Subject: Mobile cable-driven gantry robot

Hello,

Our construction-robotics group needs a gantry robot on driven wheels, with a tool platform hung on cables between its legs. It will print and assemble trial structures on packed sand, then drive itself to the next plot. It is a research machine and we need one.

The platform must carry 10 kg on an ISO 9409-1-50-4-M6 face underneath. It must keep its attitude and reach anywhere in a 1 m cube, at 0.2 m/s. The robot should travel at 0.1 m/s and climb a 1 in 10 ramp. People will lean on it: 100 N at the top of a leg should move it no more than 10 mm.

At work it has 3 x 3 m of floor, under lamps at 2.6 m. Between jobs it must shrink under its own power, within two minutes, into a bay 1.3 m square and 4 m high with a level concrete floor. Our raised floor limits it to 350 kg in all.

Power is 48 V DC from a control cabinet that stands apart and has room for drives. A 300 N tug on the tether must not reach its plug. An emergency stop to ISO 13850 must take torque off every drive and leave everything held where it is. Expect sand dust and 5 to 35 °C.

We have 90,000 euros for parts and outside work, without the cabinet. The builder is a general prototype firm with its own machining, welding and electrical benches. Its regular suppliers cover castings, forgings, mouldings, sheet metal, printing, extrusions, heat treatment and coating.

Please tell us early if any of these fight each other.

Regards

## Design

**From 2.1 m to half a metre**

A 1 m cube of travel, plus the platform and room for its ropes, puts the leg axes about 2.1 m apart. The bay is 1.3 m, and a foot with its lead needs about 0.32 m outside its leg axis. Stowed, the axes may therefore stand 0.66 m apart at most. Telescopic beams would need at least four stages for that, and more with overlaps, each with its own play. I choose hinged links that fold upward, because the bay is 4 m high.

Each side has two rows of links, 325 mm apart in height. One row would leave the legs free to lean; two rows and an upright post make parallelograms. Four diagonals run from the leg heads to a central hub and keep the square true. A side link is 985 mm from pin to pin and a diagonal 1,315 mm. Open, the side links rise at only 7.5°, which keeps the knees under the lamps. Folded, the leg axes are 500 mm apart.

What folds it? At 7.5°, each millimetre that half a side closes lifts its knee 7.6 mm and the hub 10.4 mm. About 38 kg rides on the four knees and 10 kg on the hub. A wire round all four legs then needs 9.81 × (38 × 7.6 + 10 × 10.4) / 8 = 480 N before friction. Motors at the knees would need 62 N m on each side, so four geared and braked units. One girdle winch does the same work, and the budget decides for it. Its 0.45 N m through 100:1 gives about 40 N m after losses, or 850 N at a radius of 47 mm. The fold takes 6.4 m of wire, 21.6 turns in one layer. The wire can only pull, so the roof's weight and the wheels open it again.

**Keeping the open roof open**

With the platform in the middle, the two ropes of a leg at their current limit of 490 N pull its head inward with about 750 N. Folding starts at 480 × √2 = 680 N, so weight alone will not hold the roof. Screws under the lower forks and over the upper knees stop it from sinking. A spring-locked solenoid latch at each upper knee stops it from rising, and stays locked without power. Each side is then a rigid portal.

The leg is a 70 x 5 tube in 6061-T6. Its worst case is one wheel against a wall while the other three push until they slip, about 1,100 N at friction 0.5. I take that force at the floor, to be safe. The lever to the head is then 1.78 m and the section modulus 15,500 mm³, so the stress is 126 MPa. The tube yields at about 240 MPa, but at only about 96 beside a weld. Head ring and collars are therefore bonded, and the collars also cross-bolted. At the winch plate the same force gives 38 MPa, and there I weld.

Links are 50 x 5 tubes with milled ends, clocked by spring pins, welded, and reamed afterwards. Stainless pins of 20 mm run in flanged acetal bearings, which also keep them in.

**Eight ropes**

Four ropes would let an off-centre tool tilt the platform. Eight hold all six freedoms: two from each leg, one to a bottom corner and one to a top corner. Across the cube a rope changes length by up to 0.87 m either way. The winches allow 1,600°, or 1.14 m.

A winch gives 12 N m at a radius of 41 mm, so 293 N, and 0.3 m/s. I estimate 120 N for the loaded platform at its worst place. The winches stand at the feet, which keeps eight gearmotors out of the roof. The rope then rises 1,258 mm to its pulley and leaves the drum at most 17 mm out of line with it. That is a fleet angle of 0.8°, so no traverse screw is needed. A shroud stands 0.95 mm off the wound 1.5 mm rope, so slack turns cannot cross. The pulleys swivel about the rising rope, and load pins in their axles read its tension.

**Feet that steer and give**

Folding needs wheels that point at one standing leg; travel needs them in line. So all four steer, 90° each way. A braked wheel carrying 850 N on a 260 mm tread scrubs round with 0.6 × 850 × 0.26 / 4 = 33 N m. The steering drive gives 60.

Its spindle runs in two 6205 bearings, 85 mm between centres. A wheel's peak of 90 N m is 562 N at the floor and puts 4.0 kN on the lower bearing. The wall case puts 7.8 kN on it, which is its static rating. In fact the wall meets the wheel 160 mm up, so even at friction 0.6 the bearing sees only 6.9 kN.

A wheel drive gives 45 N m, or 281 N at the rim. The ramp asks 303 N of the whole robot with its payload and the four wheels give 1,125, which leaves 820 N for soft ground.

Four wheels on a stiff frame need some spring. Each bracket has two arms, each a pair of 140 x 4 steel leaves held 20 mm apart. Under 760 N the arms give 0.77 and 0.88 mm, about 1.7 mm together, and the paired leaves keep the tread flat.

**One robot, no tooling**

For a single machine, any mould or casting pattern is paid for once and used once. Plates are laser-cut, tubes and bars sawn, drums and pins turned. Link ends and collars are milled. Winch brackets, shrouds and pulley arms are printed in nylon. All gearmotors are bought as complete units with brakes.

**Cables and service**

The servo drives of the nine winches stay in the cabinet. Their cables end at a socket on leg 1; those from the other legs run along the lower links and loop over the knees through holders on the posts. An eye bolt beside the socket takes the tether's pull. A box on the same leg feeds 48 V and 24 V to a junction at each foot, for the wheel and steering drives, which have their drivers built in.

Links are welded and reamed first. Each leg is then built up with head, winches and steering. The wheel comes last, so the screws above it stay free. The legs are propped on their square, diagonals and hub are pinned, then the sides. Latches, girdle, harness and platform follow. The hub's eye holds the roof while a link is changed.

**Check against the email**

- Payload of 10 kg: to be tested at the corners of the cube; the winches have over twice the estimated pull. The tool face is as asked.
- Cube of 1 m: met in rope travel. Attitude under load is to be tested.
- Tool speed: met, 0.3 m/s at the rope.
- Travel: met, 40°/s × 160 mm = 0.11 m/s. Ramp: met in torque; grip on sand is to be tested, and the rims have seats for grousers.
- 100 N at a leg: to be tested; I estimate 4.5 mm latched.
- Working room: met, about 2.75 m square over the lead loops and 2.36 m high.
- Bay: met in size, about 1.15 m square and 3.42 m high. The robot folds toward leg 1, which stands still in the bay's corner, so the bay must be open on two sides, with clear height in front of them. That is to be agreed.
- Two minutes: met by calculation. 6.4 m of wire at 0.15 m/s takes 43 s, and a steady fold at 1.2°/s takes 62 s, plus steering.
- Mass: met, 300 kg, or 310 with the payload, against 350.
- 48 V supply: met; the winch brakes also take 24 V from their drives in the cabinet.
- Tether: the eye takes the tug; the clamps' grip on the leg is to be tested.
- Emergency stop: brakes close on loss of power; to be validated to ISO 13850.
- Dust: steering and wheel drives are sealed; ropes and drums are to be tested. The swivels' needle thrust bearings are open and need a seal, which isn't in the model yet.
- 5 to 35 °C: to be tested.
- Budget: not costed; parts and outside work must be priced against the 90,000 euros before anything is ordered. The single girdle winch, bought drives and tool-free processes serve it.

The main weakness is the nearly folded roof. The two rows then lie close together and hold the legs upright only weakly. I estimate that 155 N at each wheel would splay the feet and yield the short tubes. Torque limits cannot prevent that, so the wheels follow the girdle's encoder, and all five drives stop if a wheel is 50 mm off its place. This assumes wheels that do not slip, so it folds only on a firm, level floor. Try the interlock before the first full fold. Stowed, it is tall and narrow and must not go on a ramp. The operator's care is not enough for either rule, so each leg has a tilt sensor, screwed to its winch plate. Unless the roof is latched open, the five drives start only with every leg within 0.5° of upright, which bars folding, or driving while folded, on a slope. They stop when a leg leans by 1.5°, even if its wheel has slipped: the foot is then 1,815 × sin 1.5° = 48 mm out from under its head, about what the encoder's rule allows. No sum yet shows that the short tubes stay below yield at that splay; it must be done, and both limits tightened if they don't. This stop too must be tried before the first full fold.

design.py (build123d, millimetres) builds the pieces and their assembly, and ends with product, the parts list, where each made piece names the folder of its shop programs. Its other words: bodies: what moves as one, the first standing still; joins: how the copies of a body hold; joints: a tree, each at 0 in the pose drawn; stops: copies that meet at the end of a range; loops: pins that close a linkage; couples: gears, screws, belts and cables; rolls: how it runs on the floor; cables: drawn only; order: each copy with the way it comes from, and how far; show: about six seconds of the product at work; along: threaded on before the wire is fixed; yearly: how many are made in a year; spec: the ratings, loads, sizes and flows of such a product; drives: what moves each axis; tools: tool points with their payload. Part 1 of 4:

FILE: design.py
"""Mobile cable-driven gantry: four wheeled legs, a folding roof of tube links, and a tool platform on eight ropes."""
import math
from collections import defaultdict

from build123d import *


# A leg's frame has its origin on the floor under the leg; x points out along the diagonal.
# A link's frame has its origin on a pin; x runs along the link, y is its top and z runs along the pin.
PX, NX, PY, NY, PZ, NZ = (1, 0, 0), (-1, 0, 0), (0, 1, 0), (0, -1, 0), (0, 0, 1), (0, 0, -1)
BOTH = (1, -1)
PITCH = {3: 0.5, 4: 0.7, 5: 0.8, 6: 1, 8: 1.25, 10: 1.5, 12: 1.75}
CLEAR = {3: 3.4, 4: 4.5, 5: 5.5, 6: 6.6, 8: 9, 10: 11}
CLOSE = {6: 6.2, 8: 8.2, 10: 10.2}  # holes for screws that serve as axles
SHOULDER_SCREWS = {6: (10, 4.5, 3, 5, 9.5), 8: (13, 5.5, 4, 6, 11), 10: (16, 7, 5, 8, 13)}  # ISO 7379: head, its height, key, thread, its length
THRUST_BALL = {8: 3, 12: 4.5}  # the radius of a thrust screw's ball
WASHER_T, EYE_BOLT_THREAD = 1.6, 17


def sin(degrees):
    return math.sin(math.radians(degrees))


def cos(degrees):
    return math.cos(math.radians(degrees))


def ring(d, count, z=0, start=0, x=0):
    """Points on a bolt circle."""
    return [(x + d / 2 * cos(start + 360 * i / count), d / 2 * sin(start + 360 * i / count), z) for i in range(count)]


def level(points, z):
    return [(p[0], p[1], z) for p in points]


# Roof. Open, it lies on stops at the lower links' heels, the upper knees and the hub, and a latch locks each upper knee: every side is then a rigid portal.
# With the latches drawn, the girdle wire pulls the legs in, and knees and hub rise until the lower links lie in the saddles.
LINK, DIAGONAL = 985, 1315  # pin to pin
LINK_D, LINK_WALL = 50, 5
OPEN_ANGLE, FOLDED_SIDE = 7.5, 500
SIDE_PIN, DIAGONAL_PIN, HUB_PIN = 72, 110, 70  # from the axis of the leg or hub
SIDE_ANGLES = (135, -135)  # the ways in which the two sides leave a leg
Z_LOWER, Z_DIAGONAL, Z_UPPER, Z_TOP = 1815, 2012, 2140, 2180
HALF_SIDE = SIDE_PIN + LINK * cos(OPEN_ANGLE)
LEG_RADIUS = HALF_SIDE * math.sqrt(2)
DIAGONAL_ANGLE = math.degrees(math.acos((LEG_RADIUS - DIAGONAL_PIN - HUB_PIN) / DIAGONAL))
Z_HUB = Z_DIAGONAL + DIAGONAL * sin(DIAGONAL_ANGLE)
FOLD = math.degrees(math.acos((FOLDED_SIDE / math.sqrt(2) - DIAGONAL_PIN - HUB_PIN) / DIAGONAL)) - DIAGONAL_ANGLE  # the diagonals' travel
ROW_GAP = Z_UPPER - Z_LOWER

# Hinges
PIN_D, PIN_END_D, PIN_PLAY, PIN_SLIP, PIN_PRESS, PIN_FLOAT = 20, 14, 0.1, 0.03, 0.04, 0.3
CAP_D, CAP_T, CAP_SEAT, CAP_CIRCLE, CAP_SCREWS = 44, 4, 25, 35, 6
CHEEK, CHEEK_GAP, THRUST_PLAY = 14, 1, 0.2
LUG_W, LUG_H = 30, 40
END_H, SPIGOT_D, SPIGOT_L = 60, LINK_D - 2 * LINK_WALL - 0.3, 35
CLOCK_D, CLOCK_AT = 5, 25  # the spring pin that clocks a link's end in its tube
FORK_W, FORK_L, FORK_TIP, FORK_SLOT = LUG_W + 2 * (CHEEK + CHEEK_GAP), 80, 24, 34
HEEL_AT, HEEL_L, HEEL_TOP, FORK_POCKET, FORK_CEILING = 55, 66, 6, 70, 4  # from the pin; the heel lies inside the fork
KNEE_LUG_W, KNEE_LUG_H, KNEE_LUG_L = 54, 56, 55
KNEE_W, KNEE_L, KNEE_SLOT = KNEE_LUG_W + 2 * (CHEEK + CHEEK_GAP), 186, 160
SLOT_R = 8.5
LONG_TUBE, SHORT_TUBE, DIAGONAL_TUBE = LINK - FORK_L - KNEE_LUG_L, LINK - FORK_L - KNEE_L, DIAGONAL - 2 * FORK_L
VENT_D, VENT_AT = 4, 95
POST_AT, POST_W, POST_T, POST_Z, POST_SEAT, POST_CIRCLE = 108, 60, 20, 60, 30, 46
POST_FACE = POST_Z + POST_T
POST_PIN_END, POST_THREAD = POST_FACE + 0.2, 14
POST_COLLAR, POST_JOURNAL, POST_LIP = 28, 24, 3
HOLDER_Y, HOLDER_T, HOLDER_EYE = ROW_GAP - 76, 8, 34
HOLDER_SCREWS = [(20 * a, HOLDER_Y + 26 * b) for a in BOTH for b in BOTH]
SENSOR_D, SENSOR_H = 58, 28
STOP_T, STOP_AT, STOP_SPREAD, STOP_SCREW_L, STOP_NOTCH, KNEE_SWITCH_AT = 15, -48, 21, 45, -24, -27
STOP_SCREWS = [(x, s * (KNEE_W - CHEEK) / 2) for x in (20, 76) for s in BOTH]
STOP_TOP = END_H / 2 + STOP_T
LATCH_AT, LATCH_L, LATCH_W, LATCH_H, LATCH_FOOT, LATCH_BOLT, LATCH_STROKE = -42, 120, 24, 22, 4, 12, 12
LATCH_SCREWS = [(x, 18 * s) for x in (46, 108) for s in BOTH]  # from the latch's face
HOOK_T, HOOK_FOOT, HOOK_TOE, HOOK_BACK, HOOK_LIP, HOOK_GAP, HOOK_PLAY, HOOK_SCREWS = 15, 16, 21, 18, 10, 2, 0.1, (28, 44)
GUARD_T, GUARD_SCREWS = 3, [(POST_AT / 2, 16 * s) for s in BOTH]
HUB_BOSS_D, HUB_BOSS_H, HUB_STOP_AT, HUB_STOP_T, HUB_CIRCLE = 60, 42, 140, 15, 42
SADDLE_AT, SADDLE_T, SADDLE_EAR, SADDLE_SCREW = 530, 14, 9, 38
SADDLE_NEST = ROW_GAP * (FOLDED_SIDE / 2 - SIDE_PIN) / LINK  # where the lower link lies when the roof is folded

# Leg and head
LEG_D, LEG_WALL, Z_LEG, Z_LEG_TOP = 70, 5, 522, 2172
COLLAR_R, COLLAR_BORE, COLLAR_FILLET = 42, LEG_D + 0.3, 6.5  # bonded, glue line 0.15
LEG_HOLE = LEG_D + 0.4  # in plates that are welded or bonded to the leg
COLLAR_LEVELS = (Z_LOWER, Z_DIAGONAL, Z_UPPER)
SIDE_T, FRONT_T, SIDE_BACK, FRONT_SCREW_Y, RING_T = 8, 6, -10, 33, 12
HEAD_X, HEAD_Y, Z_HEAD = COLLAR_R + FRONT_T, COLLAR_R + SIDE_T, Z_LOWER - LUG_H / 2
RING_PROUD, RING_SCREWS = 4, [(x, s * (COLLAR_R + SIDE_T / 2)) for x in (0, 32) for s in BOTH]
SIDE_THREADS = [(x, z) for x in (16, 34) for z in (2000, 2030)]  # for an accessory

# Drums. A shroud stands less than a rope's thickness off the wound rope, so that no slack turn can cross another
DRUM_FLANGE, DRUM_SINK, DRUM_RECESS, DRUM_RECESS_D, ROPE_HOLE, FERRULE_L = 2, 0.5, 10, 52, 2.5, 6
SHROUD_T, SHROUD_GAP = 3, 0.7  # the gap is to the flanges

# Girdle
ARM_T, Z_ARM, ARM_GAP, ARM_ROOT, ARM_SCREW_Y = 10, 1975, 65, 38, 28
ARM_LEVELS = (Z_ARM, Z_ARM + ARM_T + ARM_GAP)
GIRDLE_X, Z_GIRDLE, GIRDLE_D, GIRDLE_R = 135, Z_ARM + ARM_T + ARM_GAP / 2, 2, 47
GIRDLE_SHEAVE_D, GIRDLE_SHEAVE_T = 100, 14
KEEPERS = [(GIRDLE_X + 57 * cos(20), s * 57 * sin(20)) for s in BOTH]
SPACER_D, SPACER_WALL, AXLE_SPACER_D, AXLE_SPACER_WALL = 12, 3, 12, 1.5
CAGE_LEVELS = (Z_ARM - ARM_T - 2 * ARM_GAP, *ARM_LEVELS, ARM_LEVELS[1] + ARM_T + ARM_GAP)
CAGE_COLUMNS = ring(116, 4, start=-80, x=GIRDLE_X)
GIRDLE_PILOT, GIRDLE_CIRCLE, GIRDLE_SHAFT, GIRDLE_KEY = 60, 70, 20, 6  # size 80 planetary gearbox
GIRDLE_DRUM_L, GIRDLE_GROOVE, GIRDLE_RECESS = 62, 2.1, 6  # 21.6 turns to fold and at least 2.5 dead
GIRDLE_GEAR_END, GIRDLE_END, GIRDLE_SHAFT_L = -125, -360, 36
Z_GIRDLE_DRUM = Z_GIRDLE - GIRDLE_DRUM_L / 2
JOURNAL_PILOT, JOURNAL_SEAT = 9, ARM_LEVELS[1] - (Z_GIRDLE_DRUM + GIRDLE_DRUM_L - DRUM_RECESS)  # from the floor of the drum's recess
BEARING_FLANGE_D, BEARING_FLANGE_T, BEARING_FLANGE_CIRCLE = 90, 6, 76
SHROUD_MOUTH, SHROUD_EAR = (47, 77), 18  # the angles between which the wire leaves
TENSIONER_AT, TENSIONER_D, TENSIONER_L, TENSIONER_ROD, TENSIONER_STROKE = (113, -66), 22, 160, 8, 80

# Swivel pulleys
SWIVEL_X, SWIVEL_Y, Z_SWIVEL, Z_SHEAVE = -155, 35, 1930, 1858
CARRIER_W, CARRIER_X, CARRIER_END = 30, -45, -140
CARRIER_LEVELS = (Z_SWIVEL - 40, Z_SWIVEL + 40)
CARRIER_WINDOW, CARRIER_RIB = (-112, -58, 14), 6  # from, to, height
JAW_W, JAW_H, JAW_GAP, JAW_SCREW_X, JAW_SCREW_Z = 2 * SWIVEL_Y - CARRIER_W, 70, 40, 27, 13
ROPE_D, SHEAVE_R, SHEAVE_D, SHEAVE_T, SHEAVE_SPACER_D, SWIVEL_W = 1.5, 26, 56, 10, 10, 26
THRUST_D, THRUST_T, THRUST_RACE, NUT_BAR_W, NUT_BAR_T = 21, 4, 1, 16, 10
LOAD_PIN_HEAD, LOAD_PIN_THREAD = 12, 9

# Winches; a winch's frame has z along the shaft and y up
WINCH_X, WINCH_Y, Z_WINCH, TOE_IN = -68, 120, 600, 23  # folded, the shrouds of neighbouring legs stay 41 apart
MOTOR_W, MOTOR_REAR, FLANGE_W, FLANGE_FACE, FLANGE_CIRCLE = 58, -185, 64, 8, 75
GEAR_D, GEAR_END, NOSE_END, WINCH_SHAFT, WINCH_KEY = 60, 62, 97, 14, 5
MOTOR_COVER, GEAR_PLUG = -148, 34  # the seam of the encoder's cover, and the plug over the gearbox's clamp screw
PLUG_Y, PLUG_Z, PLUG_BASE, PLUG_L = 58, -165, 26, 55
DRUM_AT, DRUM_L, DRUM_R, DRUM_GROOVE = 102, 42, 41, 1.6  # DRUM_R is to the middle of the rope
DRUM_WASHER_D, DRUM_WASHER_T, DRUM_BOSS_D, DRUM_BOSS_H = 32, 4, 24, 20
NOSE_FACE, NOSE_PILOT, NOSE_CIRCLE = NOSE_END - 3, 40, 52  # size 60 planetary gearbox
BRACKET_W, BRACKET_T, BRACKET_BASE, BRACKET_L = 84, 40, 12, 110
BRACKET_SCREWS = [(20 * s, z) for s in BOTH for z in (-40, -90)]
BRACKET_SLOT, BRACKET_SLOT_AT = (20, 3), 20

# Foot
Z_PLATE, PLATE_T = 520, 12
Z_DECK = Z_PLATE + PLATE_T
Z_HOUSING, Z_UPPER_BEARING, Z_STEER_MOTOR, HOUSING_LID = 508, 593, 644, 8
HOUSING_D, HOUSING_SPIGOT, HOUSING_NECK, HOUSING_CIRCLE, HOUSING_SCREWS = 126, LEG_D - 2 * LEG_WALL - 0.8, 46, 110, 6
RETAINER_T, SPINDLE_FLOAT, SEAL_D, SEAL_T, SLEEVE_D = 8, 0.3, 45, 7, 32
STEER_D, STEER_L, STEER_PILOT, STEER_CIRCLE, STEER_SCREWS, STEER_SHAFT_L = 56, 230, 26, 38, 8, 32
STEER_SHAFT, SPLINE_BORE, SPLINE_ROOT, SPLINE_TEETH, SPLINE_PLAY = 16, 14.4, 14.24, 18, 0.06  # DIN 5480 16 x 0.8 x 18: 56 MPa on the flanks at peak torque
Z_SPINDLE, Z_SPINDLE_TOP, SPINDLE_NECK, Z_KEY, KEY_W, KEY_H, KEY_L = 447, 634, 24, 469, 8, 7, 36
SPINDLE_THREAD, SPINDLE_SOCKET = 24, Z_SPINDLE_TOP - Z_STEER_MOTOR + STEER_SHAFT_L
Z_GROMMET, GROMMET_HOLE = Z_STEER_MOTOR + STEER_L + 10, 20
M12_D, M12_L, M12_THREAD = 15, 45, 7  # a moulded plug, IEC 61076-2-101
SWITCH_X, SWITCH_T, SWITCH_W, Z_SWITCH, Z_SWITCH_BLOCK, SWITCH_L = -98, 25, 40, 470, 456, 42
JUNCTION_X, JUNCTION_SCREW_Y, JUNCTION_T, JUNCTION_H, PORT_D, PORT_L, PORT_Y = -70, 33, 30, 85, 14, 16, 11
JUNCTION_PORTS = {"wheel": (PORT_Y, 20), "home": (-PORT_Y, 20), "slack": (PORT_Y, 44), "knee": (-PORT_Y, 44), "a": (PORT_Y, 68), "b": (-PORT_Y, 68), "tilt": (0, 32)}  # they face away from the leg
CLIP_AT, CLIP_T, CLIP_SCREW = (26, 81), 1.5, 10
HITCH_X, HITCH_T, HITCH_W, HITCH_H = 77, 25, 50, 85
HITCH_SCREWS = [(HITCH_X, 14 * s) for s in BOTH]
BEARINGS = {"6205": (25, 33.6, 52, 15), "6004": (20, 27, 42, 12), "608": (8, 12.5, 22, 7), "626": (6, 10.2, 19, 6)}  # bore, race, outside, width
BEARING_PRESS, BEARING_SLIDE = 0.01, 0.02  # k6 and M7 seats; H7 seats

# Wheel and its sprung bracket. Each arm is two leaves held apart at both ends, a parallelogram: it gives 1.7 under the robot, and the tread stays flat on the floor
WHEEL_D, WHEEL_W, RIM_T, WEB_T, SPOKES = 320, 260, 6, 10, 6
WEB_D, WEB_RING, WEB_CIRCLE, WEB_SCREWS, RIM_RING_T = WHEEL_D - 2 * RIM_T - 1.5, 22, 286, 24, 10
RIM_RING_D = WHEEL_D - 2 * RIM_T - 0.4  # cut to suit the tube as measured
TREAD_ROWS, TREAD_Y, TREAD_L, TREAD_W, TREAD_R, TREAD_DEPTH, TREAD_HOLES = 16, 62, 76, 26, 7, 2, 14
Z_AXLE = WHEEL_D / 2
LEAF_W, LEAF_T, LEAF_GAP, Z_TOP_LEAF, Z_LOW_LEAF, LEAF_END = 140, 4, 20, 417, 255, 250
LEAF_PAIR = 2 * LEAF_T + LEAF_GAP
SWITCH_FACE = -LEAF_W / 2 - 9.5  # 1.5 off the head of its target screw
STEER_BLOCK_W, Z_STEER_BLOCK = 90, 490
LEAF_SCREW_X = (-54, -18, 18, 54)
STEER_BLOCK_SCREWS = [(x, 30 * s) for x in LEAF_SCREW_X for s in BOTH]
STACK_T, Z_SEAM, SEAM, STACK_TIE_AT = 50, 350, 1, (50, 355)
STACK_SCREWS = [(x, LEAF_END - STACK_T / 2 + s * STACK_T / 4) for x in LEAF_SCREW_X for s in BOTH]
HANGER_Y, HANGER_T, HANGER_W = 18, 20, 130
HANGER_SCREWS = [(s * x, HANGER_Y + HANGER_T / 2) for x in (11, 33, 55) for s in BOTH]
DRIVE_PILOT, DRIVE_CIRCLE, DRIVE_FLANGE_T, DRIVE_END = 90, 109, 7, 185  # size 90 flange gearbox
HUB_PILOT, HUB_BOLTS, HUB_SCREWS = 25, 50, 8

# Platform
CUBE, CUBE_BAR, CUBE_T, CUBE_POST, Z_CUBE, TOOL_T = 230, 30, 20, 190, 715, 10
CUBE_H = CUBE_POST + 2 * CUBE_T
CUBE_CORNER = (CUBE - CUBE_BAR) / math.sqrt(2)
EAR_T, EAR_AT, BAR_AT = 10, 56, 28  # from a corner post, x outward
BAR_HOLE, EAR_SCREW = [(BAR_AT * cos(135), s * BAR_AT * sin(135)) for s in BOTH]
ANCHOR_D, ANCHOR_W, ANCHOR_PIN, ANCHOR_ARM, EYE_T, EYE_L = 10, 19.2, 20, 22, 3, 55
TOOL_CIRCLE, TOOL_RECESS = 50, 31.5  # ISO 9409-1-50-4-M6

# Box
BOX, BOX_DEPTH, BOX_T, BOX_BEND, LID_DEPTH, LID_GAP = 300, 110, 1.5, 1.5, 22, 0.2
LID = BOX + 2 * (BOX_T + LID_GAP)
LID_Z = BOX_DEPTH + BOX_T + BOX_BEND
BOX_X, BOX_Y, Z_BOX, BOX_MOUNTS, MOUNT_T = 60, -80, 1210, (-110, 110), 20
U_BOLT_R, U_BOLT_L = LEG_D / 2 + 3, 75
LID_SCREW_Y, LID_SCREW_Z, CLINCH_HOLE, STANDOFF_D, STANDOFF_H = 110, 100, 5.4, 4.2, 10
GLAND_X, GLAND_Z, GLAND_HOLE = (-110, -75, -40, -5, 40, 75), 50, 16.2
BOARD_L, BOARD_W, BOARD_T, BOARD_AT = 160, 90, 1.6, (-57, -45)
BOARD_SCREWS = [(x, 40 * s) for x in (-75, 0, 75) for s in BOTH]
BOARD_SOCKETS = {"leg 1": (-53, -28), "leg 2": (-18, -28), "leg 3": (18, -28), "leg 4": (53, -28), "48 V": (50, 30), "24 V": (-12, 30), "CAN": (-52, 30)}
UNITS = {"Controller": ((-85, 85), (90, 90, 40)), "Converter": ((0, 85), (50, 90, 30)), "Contactor": ((90, 10), (45, 70, 60))}  # middle, size
UNIT_EAR, BUTTON_AT, BUTTON_HOLE = 8, (60, -70), 22.5
TILT_SIZE, TILT_Y = (30, 44, 30), 60  # a tilt sensor lies on each winch plate, beside the leg
TILT_SCREWS = [(s * (TILT_SIZE[1] / 2 + UNIT_EAR), TILT_Y) for s in BOTH]
PANEL_T, PANEL_LEVELS, SOCKET_AT, SOCKET_SIZE, TETHER_EYE = 6, (820, 960), (92, 890), (84, 110, 84), (10, 890)
SOCKET_SCREWS = [(a * (SOCKET_SIZE[0] / 2 + UNIT_EAR), 35 * b) for a in BOTH for b in BOTH]
GLAND_D, GLAND_L, GLAND_PITCH = 21, 22, 26
SOCKET_GLANDS = [(u * GLAND_PITCH, SOCKET_SIZE[2] / 2 + v * GLAND_PITCH) for v in (-1, 0, 1) for u in (-1, 0, 1)]  # nine underneath; the last two also on top
BOX_BOLTS = [(s * U_BOLT_R - BOX_Y, y) for y in BOX_MOUNTS for s in BOTH]
PANEL_BOLTS = [(s * U_BOLT_R, z) for z in PANEL_LEVELS for s in BOTH]

# Harness
CABLE_D, LEAD_D, HARNESS_ANGLE = 10, 5, 20
LANES = [(0, 0), (0, 10), (0, -10), (9, 5), (9, -5)]  # out from the tube and across it
SENSOR_LANES = {"a": (-10, -21), "knee": (-6.5, -18.5), "b": (-2.5, -18), "slack": (1, -17)}
KNEE_LEAD_BOW = [(60, -25, 1680), (80, -75, 1705), (45, -100, 1740)]  # slack under the head, which the lower link takes up as it folds
ORANGE, GREY = "#d9581e rubber", "grey rubber"
LEG_TIES, BUNDLE_TIES, LINK_TIES = (790, 1240, 1620), (1620, 1540), (280, 490, 690)


# Features
def rod(d, z0, z1, at=((0, 0),), mode=Mode.ADD):
    with Locations(*level(at, (z0 + z1) / 2)):
        Cylinder(d / 2, abs(z1 - z0), mode=mode)


def block(x0, x1, y0, y1, z0, z1, mode=Mode.ADD):
    with Locations(((x0 + x1) / 2, (y0 + y1) / 2, (z0 + z1) / 2)):
        Box(abs(x1 - x0), abs(y1 - y0), abs(z1 - z0), mode=mode)


def facing(point, normal):
    return Plane(origin=point, z_dir=normal).location


def boss(d, height, normal, points):
    with Locations(*[facing(p, normal) for p in points]):
        Cylinder(d / 2, height, align=(Align.CENTER, Align.CENTER, Align.MIN))


def holes(d, depth, normal, points):
    """Holes into the face that looks along normal."""
    with Locations(*[facing(p, normal) for p in points]):
        Cylinder(d / 2, depth, align=(Align.CENTER, Align.CENTER, Align.MAX), mode=Mode.SUBTRACT)


def tapped(m, depth, normal, points):
    """Blind threads, drilled three pitches deeper."""
    holes(m, depth, normal, points)
    holes(m - PITCH[m], depth + 3 * PITCH[m], normal, points)


def outline(points, radius=0):
    """A polygon; a third number rounds that corner, radius the others."""
    with BuildSketch() as sketch:
        with BuildLine():
            Polyline(*[p[:2] for p in points], close=True)
        make_face()
        for p in points:
            if r := p[2] if len(p) > 2 else radius:
                fillet(sketch.vertices().sort_by_distance((*p[:2], 0))[0], r)
    return sketch.sketch


def mirrored(half):
    """A whole outline from its half on +y."""
    return [*half, *[(p[0], -p[1], *p[2:]) for p in reversed(half) if p[1]]]


def prism(sketch, start, end, plane=Plane.XY, mode=Mode.ADD):
    extrude(plane.offset(start) * sketch, end - start, dir=plane.z_dir, mode=mode)


def turned(profile):
    """A body of revolution about z from (diameter, z) points."""
    revolve(Plane.XZ * outline([(d / 2, z) for d, z in profile]), Axis.Z)


def keyway_depth(shaft, key):
    """DIN 6885: from the axis to the floor of the hub's keyway."""
    return shaft / 2 + {4: 1.8, 5: 2.3, 6: 2.8, 8: 3.3}[key]


def spline(play=0):
    """The steering spline's section; its involute flanks are drawn straight"""
    tooth = ((SPLINE_ROOT, -0.36), (STEER_SHAFT, -0.16), (STEER_SHAFT, 0.16), (SPLINE_ROOT, 0.36))
    corners = [((d - play) / 2, 360 * (k + part) / SPLINE_TEETH) for k in range(SPLINE_TEETH) for d, part in tooth]
    return [(r * cos(angle), r * sin(angle)) for r, angle in corners]


def spigot(at):
    boss(SPIGOT_D, SPIGOT_L, PX, [(at, 0, 0)])
    holes(CLOCK_D, LINK_D, PZ, [(at + CLOCK_AT, 0, LINK_D / 2)])


def cap_seats(width, at, cheeks=BOTH):
    """A bore through both cheeks, and the screw circles for its caps."""
    rod(CAP_SEAT, -width / 2, width / 2, [(at, 0)], Mode.SUBTRACT)
    for s in cheeks:
        holes(4, CHEEK, (0, 0, s), ring(CAP_CIRCLE, CAP_SCREWS, s * width / 2, 0, at))


def fork_slot(width, depth, ceiling=END_H):
    half = width / 2 - CHEEK
    prism(outline(mirrored([(-END_H, half), (depth, half, SLOT_R)])), -ceiling, END_H, Plane.XZ, Mode.SUBTRACT)


def tube(d, wall, length):
    with BuildPart() as part:
        rod(d, 0, length)
        rod(d - 2 * wall, 0, length, mode=Mode.SUBTRACT)
    return part.part


# Roof pieces
def link_tube(length):
    with BuildPart() as part:
        add(tube(LINK_D, LINK_WALL, length))
        holes(VENT_D, 2 * LINK_WALL, PX, [(LINK_D / 2, 0, VENT_AT)])
        holes(CLOCK_D, LINK_D, PX, [(LINK_D / 2, 0, z) for z in (CLOCK_AT, length - CLOCK_AT)])
    return part.part


def make_long_tube():
    return link_tube(LONG_TUBE)


def make_short_tube():
    return link_tube(SHORT_TUBE)


def make_diagonal_tube():
    return link_tube(DIAGONAL_TUBE)


def make_fork():
    with BuildPart() as part:
        prism(outline(mirrored([(-FORK_TIP, 23, 16), (55, END_H / 2), (FORK_L, END_H / 2)])), -FORK_W / 2, FORK_W / 2)
        spigot(FORK_L)
        fork_slot(FORK_W, FORK_SLOT)
        fork_slot(FORK_W, FORK_POCKET, FORK_CEILING)
        cap_seats(FORK_W, 0)
    return part.part


def make_knee_fork():
    """Its slot is long enough for the other link's tube to fold into."""
    with BuildPart() as part:
        rod(END_H, -KNEE_W / 2, KNEE_W / 2)
        block(0, KNEE_L, -END_H / 2, END_H / 2, -KNEE_W / 2, KNEE_W / 2)
        spigot(KNEE_L)
        fork_slot(KNEE_W, KNEE_SLOT)
        cap_seats(KNEE_W, 0)
        cap_seats(KNEE_W, POST_AT, cheeks=(-1,))
        holes(4, CHEEK, PZ, level(GUARD_SCREWS, KNEE_W / 2))
        tapped(6, 13, PY, [(x, END_H / 2, z) for x, z in STOP_SCREWS])
    return part.part


def make_knee_lug():
    with BuildPart() as part:
        rod(KNEE_LUG_H, -KNEE_LUG_W / 2, KNEE_LUG_W / 2)
        block(0, KNEE_LUG_L, -KNEE_LUG_H / 2, KNEE_LUG_H / 2, -KNEE_LUG_W / 2, KNEE_LUG_W / 2)
        spigot(KNEE_LUG_L)
        holes(PIN_D, KNEE_LUG_W, PZ, [(0, 0, KNEE_LUG_W / 2)])
        holes(CLEAR[8], KNEE_LUG_H, PY, [(x, KNEE_LUG_H / 2, 0) for x in HOOK_SCREWS])
    return part.part


def make_hinge_cap():
    """A flanged plain bearing. Its nose takes the lug's thrust and its flange keeps the pin in."""
    nose = THRUST_PLAY - CHEEK - CHEEK_GAP
    with BuildPart() as part:
        turned([(PIN_D + 1, nose), (CAP_SEAT - 1.04, nose), (CAP_SEAT - 0.04, nose + 0.5), (CAP_SEAT - 0.04, 0), (CAP_D, 0), (CAP_D, CAP_T),
                (PIN_END_D + 1, CAP_T), (PIN_END_D + 1, 0), (PIN_D, 0), (PIN_D, nose + 0.5)])
        holes(CLEAR[4], CAP_T, PZ, ring(CAP_CIRCLE, CAP_SCREWS, CAP_T))
    return part.part


def pin_half(width, journal, end):
    """From the journal out to one end of a pin."""
    shoulder, tip = width / 2 - PIN_FLOAT, PIN_END_D - PIN_PLAY
    return [(journal, shoulder - 1), (journal - 1, shoulder), (tip, shoulder), (tip, end - 0.5), (tip - 1, end), (0, end)]


def lug_pin(width, lug):
    """Pushed through the lug by hand; its journals run in the caps, which keep it in."""
    half = [(PIN_D - PIN_SLIP, lug / 2 - 1.5), (PIN_D - PIN_PLAY, lug / 2 - 0.5), *pin_half(width, PIN_D - PIN_PLAY, width / 2 + CAP_T)]
    with BuildPart() as part:
        turned([*half, *[(d, -z) for d, z in reversed(half)]])
    return part.part


def make_hinge_pin():
    return lug_pin(FORK_W, LUG_W)


def make_knee_pin():
    return lug_pin(KNEE_W, KNEE_LUG_W)


def make_post_pin():
    """Pressed into the outer cheek up to its collar, on the bench; the tail lies in a cap, and tapers to clear the folded link."""
    cheek, seat, bush, lip = KNEE_W / 2, CAP_SEAT + PIN_PRESS, POST_Z - CAP_T - THRUST_PLAY, POST_FACE - POST_LIP
    tail = [(d, -z) for d, z in reversed(pin_half(KNEE_W, PIN_D - PIN_SLIP, cheek + CAP_T))]
    with BuildPart() as part:
        turned([*tail, (PIN_D - PIN_SLIP, CHEEK - cheek), (CAP_SEAT - 0.5, cheek - CHEEK - 1), (seat, cheek - CHEEK), (seat, cheek), (POST_COLLAR, cheek), (POST_COLLAR, bush),
                (POST_JOURNAL - PIN_PLAY, bush), *pin_half(2 * lip, POST_JOURNAL - PIN_PLAY, POST_PIN_END)])
        tapped(6, POST_THREAD, PZ, [(0, 0, POST_PIN_END)])
    return part.part


def make_post():
    with BuildPart() as part:
        prism(Pos(0, ROW_GAP / 2) * outline([(a * POST_W / 2, b * (ROW_GAP + POST_W) / 2) for a, b in ((1, 1), (-1, 1), (-1, -1), (1, -1))], 22), 0, POST_T)
        for y in (0, ROW_GAP):
            holes(POST_SEAT, POST_T, PZ, [(0, y, POST_T)])
            holes(4, POST_T, PZ, [(u, v + y, z) for u, v, z in ring(POST_CIRCLE, CAP_SCREWS, POST_T, 90)])
        holes(4, POST_T, PZ, level(HOLDER_SCREWS, POST_T))
    return part.part


def make_post_bush():
    """Its lip lies between the pin's shoulder and the washer."""
    with BuildPart() as part:
        turned([(POST_JOURNAL + 1, -CAP_T), (56, -CAP_T), (56, 0), (POST_SEAT - 0.04, 0), (POST_SEAT - 0.04, POST_T - 0.5), (POST_SEAT - 1.04, POST_T),
                (PIN_END_D + 0.2, POST_T), (PIN_END_D + 0.2, POST_T - POST_LIP), (POST_JOURNAL, POST_T - POST_LIP), (POST_JOURNAL, 0.5 - CAP_T)])
        holes(CLEAR[4], CAP_T, PZ, ring(POST_CIRCLE, CAP_SCREWS, 0, 90))
    return part.part


def make_loop_holder():
    with BuildPart() as part:
        prism(outline(mirrored([(-44, 37), (44, 37)]), 4), 0, HOLDER_T)
        prism(outline([(-37, 0), (37, 0), (37, HOLDER_EYE + 28, 20), (-22, HOLDER_EYE + 28, 20)]), -8, 8, Plane.YZ)
        holes(40, 16, PX, [(8, 8, HOLDER_EYE)])
        holes(CLEAR[4], HOLDER_T, PZ, [(x, y - HOLDER_Y, HOLDER_T) for x, y in HOLDER_SCREWS])
    return part.part


def make_knee_stop():
    """Reaches over the upper knee with two stop screws and the switch that reports the roof open, and carries the latch; the hook rises through its notch."""
    nose, half, notch = STOP_AT - 14, KNEE_W / 2 + 3, HOOK_T / 2 + 1.5
    with BuildPart() as part:
        prism(outline(mirrored([(STOP_NOTCH, notch), (nose, notch), (nose, half - 10), (STOP_NOTCH, half), (90, half)]), 5), 0, STOP_T)
        holes(CLEAR[6], STOP_T, PZ, level(STOP_SCREWS, STOP_T))
        holes(8, STOP_T, PZ, [(STOP_AT, s * STOP_SPREAD, STOP_T) for s in BOTH])
        holes(CLOSE[8], STOP_T, PZ, [(KNEE_SWITCH_AT, -STOP_SPREAD, STOP_T)])
        holes(5, STOP_T, PZ, [(LATCH_AT + x, y, STOP_T) for x, y in LATCH_SCREWS])
    return part.part


def on_lug(along, above):
    """A point over the knee lug's top, in the knee fork's frame with the roof open."""
    height, bend = KNEE_LUG_H / 2 + above, 2 * OPEN_ANGLE
    return -along * cos(bend) - height * sin(bend), height * cos(bend) - along * sin(bend)


def make_latch_hook():
    """Stands on the upper knee lug. As the knee opens out, the lip's nose pushes the latch's bolt back, and the bolt springs out under it."""
    tip, throat, under = LATCH_AT - HOOK_GAP, LATCH_AT - LATCH_STROKE - HOOK_GAP, STOP_TOP + (LATCH_H + LATCH_BOLT) / 2 + HOOK_PLAY
    back, instep = throat - HOOK_BACK, (on_lug(0, HOOK_FOOT)[0] - throat) / cos(2 * OPEN_ANGLE)
    with BuildPart() as part:
        prism(outline([on_lug(HOOK_TOE, 0), (*on_lug(HOOK_TOE, HOOK_FOOT), 2), (*on_lug(instep, HOOK_FOOT), 6), (throat, under, 1), (tip, under), (tip, under + HOOK_LIP, 4),
                       (back, under + HOOK_LIP, 12), (back, END_H / 2, 12), on_lug(KNEE_LUG_L - 2, 0)]), -HOOK_T / 2, HOOK_T / 2)
        tapped(8, HOOK_FOOT + 1, (sin(2 * OPEN_ANGLE), -cos(2 * OPEN_ANGLE), 0), [(*on_lug(x, 0), 0) for x in HOOK_SCREWS])
    return part.part


def make_knee_guard():
    with BuildPart() as part:
        prism(outline([(-32, 29), (150, 29), (150, -30), (70, -50), (-32, -50)], 8), 0, GUARD_T)
        holes(CAP_D + 2, GUARD_T, PZ, [(0, 0, GUARD_T)])
        holes(POST_COLLAR + 2, GUARD_T, PZ, [(POST_AT, 0, GUARD_T)])
        holes(CLEAR[4], GUARD_T, PZ, level(GUARD_SCREWS, GUARD_T))
    return part.part


def cross(half_width, reach, inside, outside):
    quarter = [(reach, -half_width, outside), (reach, half_width, outside), (half_width, half_width, inside)]
    return outline([(x * cos(a) - y * sin(a), x * sin(a) + y * cos(a), r) for a in range(0, 360, 90) for x, y, r in quarter])


def pin_bore(angle, reach):
    normal = (-sin(angle), cos(angle), 0)
    holes(PIN_D, LUG_W, normal, [Vector(reach * cos(angle), reach * sin(angle), 0) + Vector(normal) * LUG_W / 2])


def make_hub():
    with BuildPart() as part:
        prism(Rot(0, 0, 45) * cross(LUG_W / 2, HUB_PIN + LUG_H / 2, 25, 2), -LUG_H / 2, LUG_H / 2)
        rod(HUB_BOSS_D, 0, HUB_BOSS_H)
        for angle in range(45, 360, 90):
            pin_bore(angle, HUB_PIN)
        tapped(8, 18, PZ, ring(HUB_CIRCLE, 4, HUB_BOSS_H, 45))
        holes(CLEAR[10], EYE_BOLT_THREAD - HUB_STOP_T + 2, PZ, [(0, 0, HUB_BOSS_H)])
    return part.part


def make_hub_stop():
    with BuildPart() as part:
        prism(cross(25, HUB_STOP_AT + 14, 35, 10), 0, HUB_STOP_T)
        holes(CLEAR[8], HUB_STOP_T, PZ, ring(HUB_CIRCLE, 4, HUB_STOP_T))
        holes(8, HUB_STOP_T, PZ, ring(2 * HUB_STOP_AT, 4, HUB_STOP_T))
        holes(10, HUB_STOP_T, PZ, [(0, 0, HUB_STOP_T)])
    return part.part


def make_saddle_half():
    """Two clamp an upper link; the lower link comes to lie between the horns when the roof is folded."""
    with BuildPart() as part:
        half = [(45, 0.5), (45, SADDLE_EAR), (32, SADDLE_EAR), (32, 64)]
        prism(outline([*half, *[(-x, y) for x, y in reversed(half)]]), -SADDLE_T / 2, SADDLE_T / 2)
        holes(LINK_D, SADDLE_T, PZ, [(0, 0, SADDLE_T / 2)])
        holes(LINK_D + 3, SADDLE_T, PZ, [(0, SADDLE_NEST + 1, SADDLE_T / 2)])
        holes(CLEAR[4], SADDLE_EAR, PY, [(s * SADDLE_SCREW, SADDLE_EAR, 0) for s in BOTH])
    return part.part


# Leg and head
def make_leg_tube():
    r = LEG_D / 2
    with BuildPart() as part:
        rod(LEG_D, Z_LEG, Z_LEG_TOP)
        rod(LEG_D - 2 * LEG_WALL, Z_LEG, Z_LEG_TOP, mode=Mode.SUBTRACT)
        for s in BOTH:
            holes(CLEAR[8], 2 * LEG_WALL, (0, s, 0), [(0, s * r, z) for z in COLLAR_LEVELS])
        holes(CLEAR[6], 2 * LEG_WALL, NX, [(-r, 0, z) for z in CARRIER_LEVELS])
        holes(GROMMET_HOLE, 2 * LEG_WALL, NX, [(-r, 0, Z_GROMMET)])
    return part.part


def make_nut_bar():
    """Lies inside the leg and takes the swivel carrier's screws; it is lowered in on a rod screwed into its top"""
    top = CARRIER_LEVELS[1] + 25
    with BuildPart() as part:
        block(0, NUT_BAR_T, -NUT_BAR_W / 2, NUT_BAR_W / 2, CARRIER_LEVELS[0] - 15, top)
        holes(6, NUT_BAR_T, NX, [(0, 0, z) for z in CARRIER_LEVELS])
        tapped(5, 8, PZ, [(NUT_BAR_T / 2, 0, top)])
    return part.part


def collar(angles, reach, heel=False):
    """Bonded and cross-bolted to the leg: square outside for the covers, with a lug for each link."""
    with BuildPart() as part:
        with BuildSketch(Plane.XY.offset(-LUG_H / 2)) as plan:
            Circle(COLLAR_R)
            Rectangle(COLLAR_R, 2 * COLLAR_R, align=(Align.MIN, Align.CENTER))
            for angle in angles:
                Rectangle(reach + (HEEL_L if heel else LUG_H / 2), LUG_W, rotation=angle, align=(Align.MIN, Align.CENTER))
            fillet([v for v in plan.vertices() if v.X < -1 and math.hypot(v.X, v.Y) < COLLAR_R + 1], COLLAR_FILLET)
            fillet([v for v in plan.vertices() if math.hypot(v.X, v.Y) > reach], SLOT_R if heel else 2)
            Circle(COLLAR_BORE / 2, mode=Mode.SUBTRACT)
        extrude(amount=LUG_H)
        for angle in angles:
            pin_bore(angle, reach)
            if heel:
                prism(Rot(0, 0, angle) * outline(mirrored([(reach + LUG_H / 2, LUG_W), (reach + HEEL_L, LUG_W)])), HEEL_TOP, LUG_H / 2, mode=Mode.SUBTRACT)
                holes(12, LUG_H, PZ, ring(2 * (reach + HEEL_AT), 1, HEEL_TOP, angle))
        holes(CLEAR[8], 2 * COLLAR_R, PY, [(0, COLLAR_R, 0)])
        tapped(5, 8, PX, [(COLLAR_R, s * FRONT_SCREW_Y, 0) for s in BOTH])
    return part.part


def make_side_collar():
    return collar(SIDE_ANGLES, SIDE_PIN)


def make_heel_collar():
    """Its lugs reach on under the lower links' forks, and carry the screws on which these lie when the roof is open."""
    return collar(SIDE_ANGLES, SIDE_PIN, heel=True)


def make_diagonal_collar():
    return collar((180,), DIAGONAL_PIN)


def make_head_ring():
    with BuildPart() as part:
        prism(outline(mirrored([(HEAD_X + RING_PROUD, HEAD_Y + RING_PROUD, 3), (-19, HEAD_Y + RING_PROUD, 30), (-48, 22, 30)])), 0, RING_T)
        holes(LEG_HOLE, RING_T, PZ, [(0, 0, RING_T)])
        holes(CLEAR[4], RING_T, PZ, level(RING_SCREWS, RING_T))
    return part.part


def make_head_side():
    with BuildPart() as part:
        prism(outline([(SIDE_BACK, Z_HEAD), (COLLAR_R, Z_HEAD), (COLLAR_R, Z_TOP), (SIDE_BACK, Z_TOP)], 2), 0, SIDE_T)
        holes(CLEAR[8], SIDE_T, PZ, [(0, z, SIDE_T) for z in COLLAR_LEVELS])
        holes(4, SIDE_T, PZ, level(SIDE_THREADS, SIDE_T))
        tapped(4, 10, NY, [(x, Z_HEAD, SIDE_T / 2) for x, y in RING_SCREWS if y > 0])
    return part.part


def make_head_front():
    with BuildPart() as part:
        prism(outline([(-HEAD_Y, Z_HEAD), (HEAD_Y, Z_HEAD), (HEAD_Y, Z_TOP), (-HEAD_Y, Z_TOP)], 2), 0, FRONT_T)
        holes(CLEAR[5], FRONT_T, PZ, [(s * FRONT_SCREW_Y, z, FRONT_T) for z in COLLAR_LEVELS for s in BOTH])
        holes(CLEAR[5], FRONT_T, PZ, [(s * ARM_SCREW_Y, z + ARM_T / 2, FRONT_T) for z in ARM_LEVELS for s in BOTH])
    return part.part


# Girdle
def arm_root_threads():
    tapped(5, 16, NX, [(HEAD_X, s * ARM_SCREW_Y, ARM_T / 2) for s in BOTH])


def make_outrigger_arm():
    with BuildPart() as part:
        prism(outline(mirrored([(HEAD_X, ARM_ROOT), (75, ARM_ROOT, 20), (GIRDLE_X, 22, 60), (200, 34, 10)])), 0, ARM_T)
        holes(CLOSE[8], ARM_T, PZ, [(GIRDLE_X, 0, ARM_T)])
        holes(CLEAR[5], ARM_T, PZ, level(KEEPERS, ARM_T))
        arm_root_threads()
    return part.part


def make_cage_plate():
    with BuildPart() as part:
        prism(outline(mirrored([(HEAD_X, ARM_ROOT), (95, 78, 20), (205, 78, 50)])), 0, ARM_T)
        holes(GIRDLE_PILOT, ARM_T, PZ, [(GIRDLE_X, 0, ARM_T)])
        holes(CLEAR[6], ARM_T, PZ, ring(GIRDLE_CIRCLE, 4, ARM_T, 45, GIRDLE_X))
        holes(5, ARM_T, PZ, ring(BEARING_FLANGE_CIRCLE, 4, ARM_T, 0, GIRDLE_X))
        holes(CLEAR[5], ARM_T, PZ, level(CAGE_COLUMNS, ARM_T))
        holes(CLOSE[8], ARM_T, PZ, [(*TENSIONER_AT, ARM_T)])
        arm_root_threads()
    return part.part


def make_drum_journal():
    """Clamps the girdle drum to its shaft, and carries the drum's upper end in a bearing"""
    bore, race, _, width = BEARINGS["6004"]
    pilot, seat, top = GIRDLE_SHAFT - 0.02, bore + BEARING_PRESS, JOURNAL_SEAT + width
    with BuildPart() as part:
        turned([(CLEAR[6], -JOURNAL_PILOT), (pilot - 1, -JOURNAL_PILOT), (pilot, 0.5 - JOURNAL_PILOT), (pilot, 0), (DRUM_WASHER_D, 0), (DRUM_WASHER_D, DRUM_WASHER_T),
                (race - 2, DRUM_WASHER_T), (race - 2, JOURNAL_SEAT), (seat, JOURNAL_SEAT), (seat, top - 0.5), (seat - 1, top), (CLEAR[6], top)])
    return part.part


def make_bearing_flange():
    """Hangs in the upper cage plate. The bearing slides in it, and centres it before its screws are tightened"""
    seat = BEARINGS["6004"][2] + BEARING_SLIDE
    with BuildPart() as part:
        turned([(seat + 1, -ARM_T), (GIRDLE_PILOT - 1, -ARM_T), (GIRDLE_PILOT - 1, 0), (BEARING_FLANGE_D, 0), (BEARING_FLANGE_D, BEARING_FLANGE_T),
                (seat - 4, BEARING_FLANGE_T), (seat - 4, BEARING_FLANGE_T / 2), (seat, BEARING_FLANGE_T / 2), (seat, 0.5 - ARM_T)])
        holes(CLEAR[5], BEARING_FLANGE_T, PZ, ring(BEARING_FLANGE_CIRCLE, 4, BEARING_FLANGE_T))
    return part.part


def make_girdle_shroud():
    """Keeps slack turns in the drum's groove; it stands on the cage's keepers and is open where the wire leaves"""
    bore, height = drum_rim(GIRDLE_R, GIRDLE_D) + 2 * SHROUD_GAP, ARM_GAP - 0.4
    columns = [(x - GIRDLE_X, y) for x, y, _ in CAGE_COLUMNS]
    with BuildPart() as part:
        rod(bore + 2 * SHROUD_T, 0, height)
        rod(SHROUD_EAR, 0, height, columns)
        rod(bore, 0, height, mode=Mode.SUBTRACT)
        rod(SPACER_D + 0.3, 0, height, columns, Mode.SUBTRACT)
        prism(outline([(0, 0), *[(bore * cos(angle), bore * sin(angle)) for angle in SHROUD_MOUTH]]), 0, height, mode=Mode.SUBTRACT)
    return part.part


def make_keeper():
    return tube(SPACER_D, SPACER_WALL, ARM_GAP)


def make_cage_column():
    return tube(SPACER_D, SPACER_WALL, 2 * ARM_GAP)


def make_axle_spacer():
    return tube(AXLE_SPACER_D, AXLE_SPACER_WALL, (ARM_GAP - BEARINGS["608"][3]) / 2)


def sheave(d, width, groove_d, groove_w, bearing):
    """The bearing is pressed in against a shoulder, with retaining compound, and lies under the groove."""
    seat, seat_w = BEARINGS[bearing][2] - BEARING_PRESS, BEARINGS[bearing][3]
    with BuildPart() as part:
        turned([(seat - 3, -width / 2), (d, -width / 2), (d, -groove_w / 2), (groove_d, -groove_w / 2), (groove_d, groove_w / 2), (d, groove_w / 2), (d, width / 2),
                (seat + 1, width / 2), (seat, width / 2 - 0.5), (seat, -seat_w / 2), (seat - 3, -seat_w / 2)])
    return part.part


def make_girdle_sheave():
    return sheave(GIRDLE_SHEAVE_D, GIRDLE_SHEAVE_T, 2 * GIRDLE_R - GIRDLE_D, 2 * GIRDLE_D, "608")


def make_rope_sheave():
    return sheave(SHEAVE_D, SHEAVE_T, 2 * SHEAVE_R - ROPE_D, 2 * ROPE_D, "626")


def drum_rim(r, rope):
    return 2 * r + rope + DRUM_SINK


def drum(r, rope, length, shaft, key, recess):
    """One layer of rope in a helical groove, cut like a thread. Its end passes into the recess, where a ferrule is swaged on"""
    barrel, rim = 2 * r - DRUM_SINK, drum_rim(r, rope)
    with BuildPart() as part:
        turned([(shaft, 0), (rim, 0), (rim, DRUM_FLANGE), (barrel, DRUM_FLANGE), (barrel, length - DRUM_FLANGE), (rim, length - DRUM_FLANGE), (rim, length), (shaft, length)])
        holes(DRUM_RECESS_D, DRUM_RECESS, PZ, [(0, 0, length)])
        if recess:
            holes(GIRDLE_CIRCLE + 13, recess, NZ, [(0, 0, 0)])
        block(0, keyway_depth(shaft, key), -key / 2, key / 2, 0, length, Mode.SUBTRACT)
        holes(ROPE_HOLE, r, NX, [(-r, 0, length - DRUM_RECESS / 2)])
    return part.part


def make_rope_drum():
    """The two winches of a leg wind opposite ways, so one drum is grooved left-hand and the other right-hand."""
    return drum(DRUM_R, ROPE_D, DRUM_L, WINCH_SHAFT, WINCH_KEY, 0)


def make_girdle_drum():
    return drum(GIRDLE_R, GIRDLE_D, GIRDLE_DRUM_L, GIRDLE_SHAFT, GIRDLE_KEY, GIRDLE_RECESS)


def make_drum_washer():
    with BuildPart() as part:
        turned([(CLEAR[5], 0), (DRUM_WASHER_D, 0), (DRUM_WASHER_D, DRUM_WASHER_T), (DRUM_BOSS_D, DRUM_WASHER_T), (DRUM_BOSS_D, DRUM_BOSS_H - 2), (DRUM_BOSS_D - 4, DRUM_BOSS_H), (CLEAR[5], DRUM_BOSS_H)])
    return part.part


def make_drum_shroud():
    """Keeps a slack rope on its drum; it has a slot for the rope of either hand."""
    bore, back, end = drum_rim(DRUM_R, ROPE_D) + 2 * SHROUD_GAP, NOSE_FACE + SHROUD_T, DRUM_AT + DRUM_L
    outside = bore + 2 * SHROUD_T
    with BuildPart() as part:
        turned([(NOSE_PILOT + 0.3, NOSE_FACE), (outside - 4, NOSE_FACE), (outside, NOSE_FACE + 2), (outside, end), (bore, end), (bore, back), (NOSE_PILOT + 0.3, back)])
        holes(CLEAR[5], SHROUD_T, PZ, ring(NOSE_CIRCLE, 4, back, 45))
        for s in BOTH:
            block(s * (DRUM_R - 5), s * outside, 4, outside, DRUM_AT + DRUM_FLANGE, end - DRUM_FLANGE, Mode.SUBTRACT)
    return part.part


# Swivel pulleys
def make_swivel_carrier():
    with BuildPart() as part:
        prism(outline(mirrored([(-30, 50), (CARRIER_X, 50), (CARRIER_X, 25, 6.5), (CARRIER_END, 25, 3)])), -CARRIER_W / 2, CARRIER_W / 2)
        holes(LEG_D, 100, PY, [(0, 50, 0)])
        start, end, height = CARRIER_WINDOW
        for s in BOTH:
            prism(Pos(0, s * (CARRIER_RIB + height) / 2) * outline(mirrored([(end, height / 2), (start, height / 2)]), 5.5), -CARRIER_W / 2, CARRIER_W / 2, mode=Mode.SUBTRACT)
        holes(CLEAR[6], 15, NX, [(CARRIER_X, z - Z_SWIVEL, 0) for z in CARRIER_LEVELS])
        holes(6, CARRIER_W, PZ, [(SWIVEL_X + JAW_SCREW_X, s * JAW_SCREW_Z, CARRIER_W / 2) for s in BOTH])
    return part.part

def make_swivel_jaw():
    with BuildPart() as part:
        rod(JAW_W, -JAW_H / 2, JAW_H / 2)
        block(0, JAW_SCREW_X + 10, -JAW_W / 2, JAW_W / 2, -JAW_H / 2, JAW_H / 2)
        block(-JAW_W, JAW_SCREW_X - 10, -JAW_W, JAW_W, -JAW_GAP / 2, JAW_GAP / 2, Mode.SUBTRACT)
        holes(CLOSE[8], JAW_H, PZ, [(0, 0, JAW_H / 2)])
        holes(CLEAR[6], JAW_W, PY, [(JAW_SCREW_X, JAW_W / 2, s * JAW_SCREW_Z) for s in BOTH])
    return part.part


def make_swivel_arm():
    """Cranked round the lower jaw, so that the rope rises to the sheave along the swivel's axis."""
    drop = Z_SHEAVE - Z_SWIVEL
    with BuildPart() as part:
        rod(SWIVEL_W, 1 - JAW_GAP / 2, JAW_GAP / 2 - 0.6)
        side = [(0, 16), (56, 16, 26), (56, drop + 12, 10), (38, drop - 14, 10), (12, drop - 14, 10), (12, drop + 22, 5), (24, drop + 34), (24, -16, 3), (0, -16)]
        prism(outline(side), -SWIVEL_W / 2, SWIVEL_W / 2, Plane.XZ)
        block(0, 60, -SHEAVE_T / 2 - 1, SHEAVE_T / 2 + 1, drop - 20, drop + SHEAVE_D / 2 + 1, Mode.SUBTRACT)
        holes(CLOSE[6], SWIVEL_W, PY, [(SHEAVE_R, SWIVEL_W / 2, drop)])
        holes(CLOSE[8], JAW_GAP, PZ, [(0, 0, JAW_GAP / 2)])
        holes(THRUST_D + 0.8, THRUST_T, NZ, [(0, 0, -JAW_GAP / 2)])
    return part.part


def make_sheave_spacer():
    return tube(SHEAVE_SPACER_D, (SHEAVE_SPACER_D - CLOSE[6]) / 2, (SHEAVE_T - BEARINGS["626"][3]) / 2 + 1)


# Foot
def make_winch_bracket():
    floor, half = Z_DECK - Z_WINCH, BRACKET_W / 2
    with BuildPart() as part:
        prism(outline([(-half, floor), (half, floor), (half, half, 18), (-half, half, 18)]), -BRACKET_T / 2, BRACKET_T / 2)
        block(-half, half, floor, floor + BRACKET_BASE, -BRACKET_L, 0)
        gusset = outline([(floor, -BRACKET_T / 2), (22, -BRACKET_T / 2), (floor + BRACKET_BASE, -BRACKET_L), (floor, -BRACKET_L)])
        prism(gusset, half - 9, half, Plane.YZ)
        prism(gusset, -half, 9 - half, Plane.YZ)
        pocket = FLANGE_W / 2 + 0.4
        block(-pocket, pocket, -pocket, pocket, -BRACKET_T / 2, FLANGE_FACE, Mode.SUBTRACT)
        holes(GEAR_D + 1, BRACKET_T, PZ, [(0, 0, BRACKET_T / 2)])
        holes(CLEAR[5], BRACKET_T, PZ, ring(FLANGE_CIRCLE, 4, BRACKET_T / 2, 45))
        holes(CLEAR[6], BRACKET_BASE, NY, [(x, floor, z) for x, z in BRACKET_SCREWS])
        vents = [Plane(at, x_dir=PZ, z_dir=normal) for s in BOTH for at, normal in (((s * BRACKET_SLOT_AT, half, -4), PY), ((s * half, BRACKET_SLOT_AT, -4), (s, 0, 0)))]
        with BuildSketch(*vents):
            SlotOverall(*BRACKET_SLOT)
        extrude(amount=pocket - half, mode=Mode.SUBTRACT)
    return part.part


def winch_frame(s):
    """The winch on the leg's +y side (s = 1) or -y side."""
    along = Vector(-cos(TOE_IN), -s * sin(TOE_IN), 0)
    return Plane((WINCH_X, s * WINCH_Y, Z_WINCH), x_dir=Vector(PZ).cross(along), z_dir=along).location


def make_winch_plate():
    with BuildPart() as part:
        prism(outline(mirrored([(-115, 154, 6), (16, 210, 6), (72, 80, 40), (92, 30, 10)])), 0, PLATE_T)
        holes(LEG_HOLE, PLATE_T, PZ, [(0, 0, PLATE_T)])
        holes(6, PLATE_T, PZ, ring(HOUSING_CIRCLE, HOUSING_SCREWS, PLATE_T, 30))
        holes(6, PLATE_T, PZ, level([tuple((winch_frame(s) * Pos(x, 0, z)).position) for s in BOTH for x, z in BRACKET_SCREWS], PLATE_T))
        holes(5, PLATE_T, PZ, [(x, s * y, PLATE_T) for x, y in ((SWITCH_X, SWITCH_W / 3), (JUNCTION_X, JUNCTION_SCREW_Y)) for s in BOTH])
        holes(5, PLATE_T, PZ, [(CLIP_AT[0], CLIP_AT[1] + CLIP_SCREW, PLATE_T)])
        holes(4, PLATE_T, PZ, level(TILT_SCREWS, PLATE_T))
        holes(CLEAR[8], PLATE_T, PZ, level(HITCH_SCREWS, PLATE_T))
    return part.part


def make_steering_housing():
    """Both outer rings slide in; the bore is relieved between their seats."""
    seat, width = BEARINGS["6205"][2] + BEARING_SLIDE, BEARINGS["6205"][3]
    lid = Z_STEER_MOTOR - HOUSING_LID
    relief = [(seat, Z_UPPER_BEARING - 1), (seat + 1, Z_UPPER_BEARING - 3), (seat + 1, Z_HOUSING + width + 3), (seat, Z_HOUSING + width + 1)]
    with BuildPart() as part:
        turned([(seat + 1, Z_HOUSING), (HOUSING_D, Z_HOUSING), (HOUSING_D, Z_PLATE), (HOUSING_SPIGOT, Z_PLATE), (HOUSING_SPIGOT, Z_STEER_MOTOR - 1), (HOUSING_SPIGOT - 2, Z_STEER_MOTOR),
                (STEER_PILOT, Z_STEER_MOTOR), (STEER_PILOT, lid), (HOUSING_NECK, lid), (HOUSING_NECK, Z_UPPER_BEARING + width), (seat, Z_UPPER_BEARING + width), *relief, (seat, Z_HOUSING + 0.5)])
        holes(CLEAR[6], Z_PLATE - Z_HOUSING, PZ, ring(HOUSING_CIRCLE, HOUSING_SCREWS, Z_PLATE, 30))
        holes(CLEAR[4], HOUSING_LID, PZ, ring(STEER_CIRCLE, STEER_SCREWS, Z_STEER_MOTOR))
    return part.part


def make_bearing_retainer():
    """Relieved under the lower bearing, so that the two bearings are never jammed against each other."""
    relief, floor = BEARINGS["6205"][2] + 1, RETAINER_T - SPINDLE_FLOAT
    with BuildPart() as part:
        turned([(SEAL_D, 0), (HOUSING_D, 0), (HOUSING_D, RETAINER_T), (relief + 1, RETAINER_T), (relief, floor), (SEAL_D + 1, floor), (SEAL_D, floor - 0.6)])
        holes(CLEAR[6], RETAINER_T, PZ, ring(HOUSING_CIRCLE, HOUSING_SCREWS, RETAINER_T, 30))
    return part.part


def make_steering_spindle():
    d, _, _, width = BEARINGS["6205"]
    slip, seat = d - 0.03, d + BEARING_PRESS
    with BuildPart() as part:
        turned([(0, Z_SPINDLE), (slip - 2, Z_SPINDLE), (slip, Z_SPINDLE + 1), (slip, Z_HOUSING - 1), (seat, Z_HOUSING), (seat, Z_HOUSING + width), (SLEEVE_D, Z_HOUSING + width), (SLEEVE_D, Z_UPPER_BEARING),
                (seat, Z_UPPER_BEARING), (seat, Z_UPPER_BEARING + width), (SPINDLE_NECK, Z_UPPER_BEARING + width + 2), (SPINDLE_NECK, Z_SPINDLE_TOP), (0, Z_SPINDLE_TOP)])
        tapped(10, SPINDLE_THREAD, NZ, [(0, 0, Z_SPINDLE)])
        holes(SPLINE_BORE, SPINDLE_SOCKET + 5, PZ, [(0, 0, Z_SPINDLE_TOP)])
        chamfer(part.edges().group_by(Axis.Z)[-1].sort_by(SortBy.RADIUS)[0], 1.2)
        prism(outline(spline()), Z_SPINDLE_TOP - SPINDLE_SOCKET - 1, Z_SPINDLE_TOP, mode=Mode.SUBTRACT)
        with BuildSketch(Plane.YZ.offset(d / 2 - 4)):
            with Locations((0, Z_KEY)):
                SlotOverall(KEY_L, KEY_W, rotation=90)
        extrude(amount=KEY_H, mode=Mode.SUBTRACT)
    return part.part


def make_seal_sleeve():
    with BuildPart() as part:
        bore, length = BEARINGS["6205"][0] + 0.1, Z_HOUSING - Z_STEER_BLOCK
        turned([(bore, 0), (SLEEVE_D, 0), (SLEEVE_D, length - 1.5), (SLEEVE_D - 1.5, length), (bore, length)])
    return part.part


def steer_block_plan():
    return outline(mirrored([(LEAF_W / 2, 28), (58, STEER_BLOCK_W / 2), (-58, STEER_BLOCK_W / 2), (-LEAF_W / 2, 28)]), 4)


def make_steering_block():
    d, bottom = BEARINGS["6205"][0], Z_TOP_LEAF + LEAF_PAIR
    with BuildPart() as part:
        prism(steer_block_plan(), bottom, Z_STEER_BLOCK)
        rod(d, bottom, Z_STEER_BLOCK, mode=Mode.SUBTRACT)
        block(0, keyway_depth(d, KEY_W), -KEY_W / 2, KEY_W / 2, bottom, Z_STEER_BLOCK, Mode.SUBTRACT)
        tapped(8, 20, NZ, level(STEER_BLOCK_SCREWS, bottom))
        tapped(8, 19, NX, [(-LEAF_W / 2, 0, Z_SWITCH)])
    return part.part


def leaf_spacer(plan, screws, spindle=False):
    """Clamped between the two leaves of an arm."""
    with BuildPart() as part:
        prism(plan, 0, LEAF_GAP)
        holes(CLEAR[8], LEAF_GAP, PZ, level(screws, LEAF_GAP))
        if spindle:
            holes(CLEAR[10], LEAF_GAP, PZ, [(0, 0, LEAF_GAP)])
    return part.part


def strip(start, end, radius=0):
    return outline([(-LEAF_W / 2, start), (LEAF_W / 2, start), (LEAF_W / 2, end), (-LEAF_W / 2, end)], radius)


def make_leaf_clamp():
    return leaf_spacer(steer_block_plan(), STEER_BLOCK_SCREWS, spindle=True)


def make_stack_spacer():
    return leaf_spacer(strip(LEAF_END - STACK_T, LEAF_END), STACK_SCREWS)


def make_hanger_spacer():
    return leaf_spacer(strip(HANGER_Y, HANGER_Y + HANGER_T), HANGER_SCREWS)


def leaf(start, screws):
    with BuildPart() as part:
        prism(strip(start, LEAF_END, 3), 0, LEAF_T)
        holes(CLEAR[8], LEAF_T, PZ, level(screws, LEAF_T))
        if start < 0:
            holes(CLEAR[10], LEAF_T, PZ, [(0, 0, LEAF_T)])
    return part.part


def make_upper_leaf():
    return leaf(-STEER_BLOCK_W / 2, STEER_BLOCK_SCREWS + STACK_SCREWS)


def make_lower_leaf():
    return leaf(HANGER_Y, HANGER_SCREWS + STACK_SCREWS)
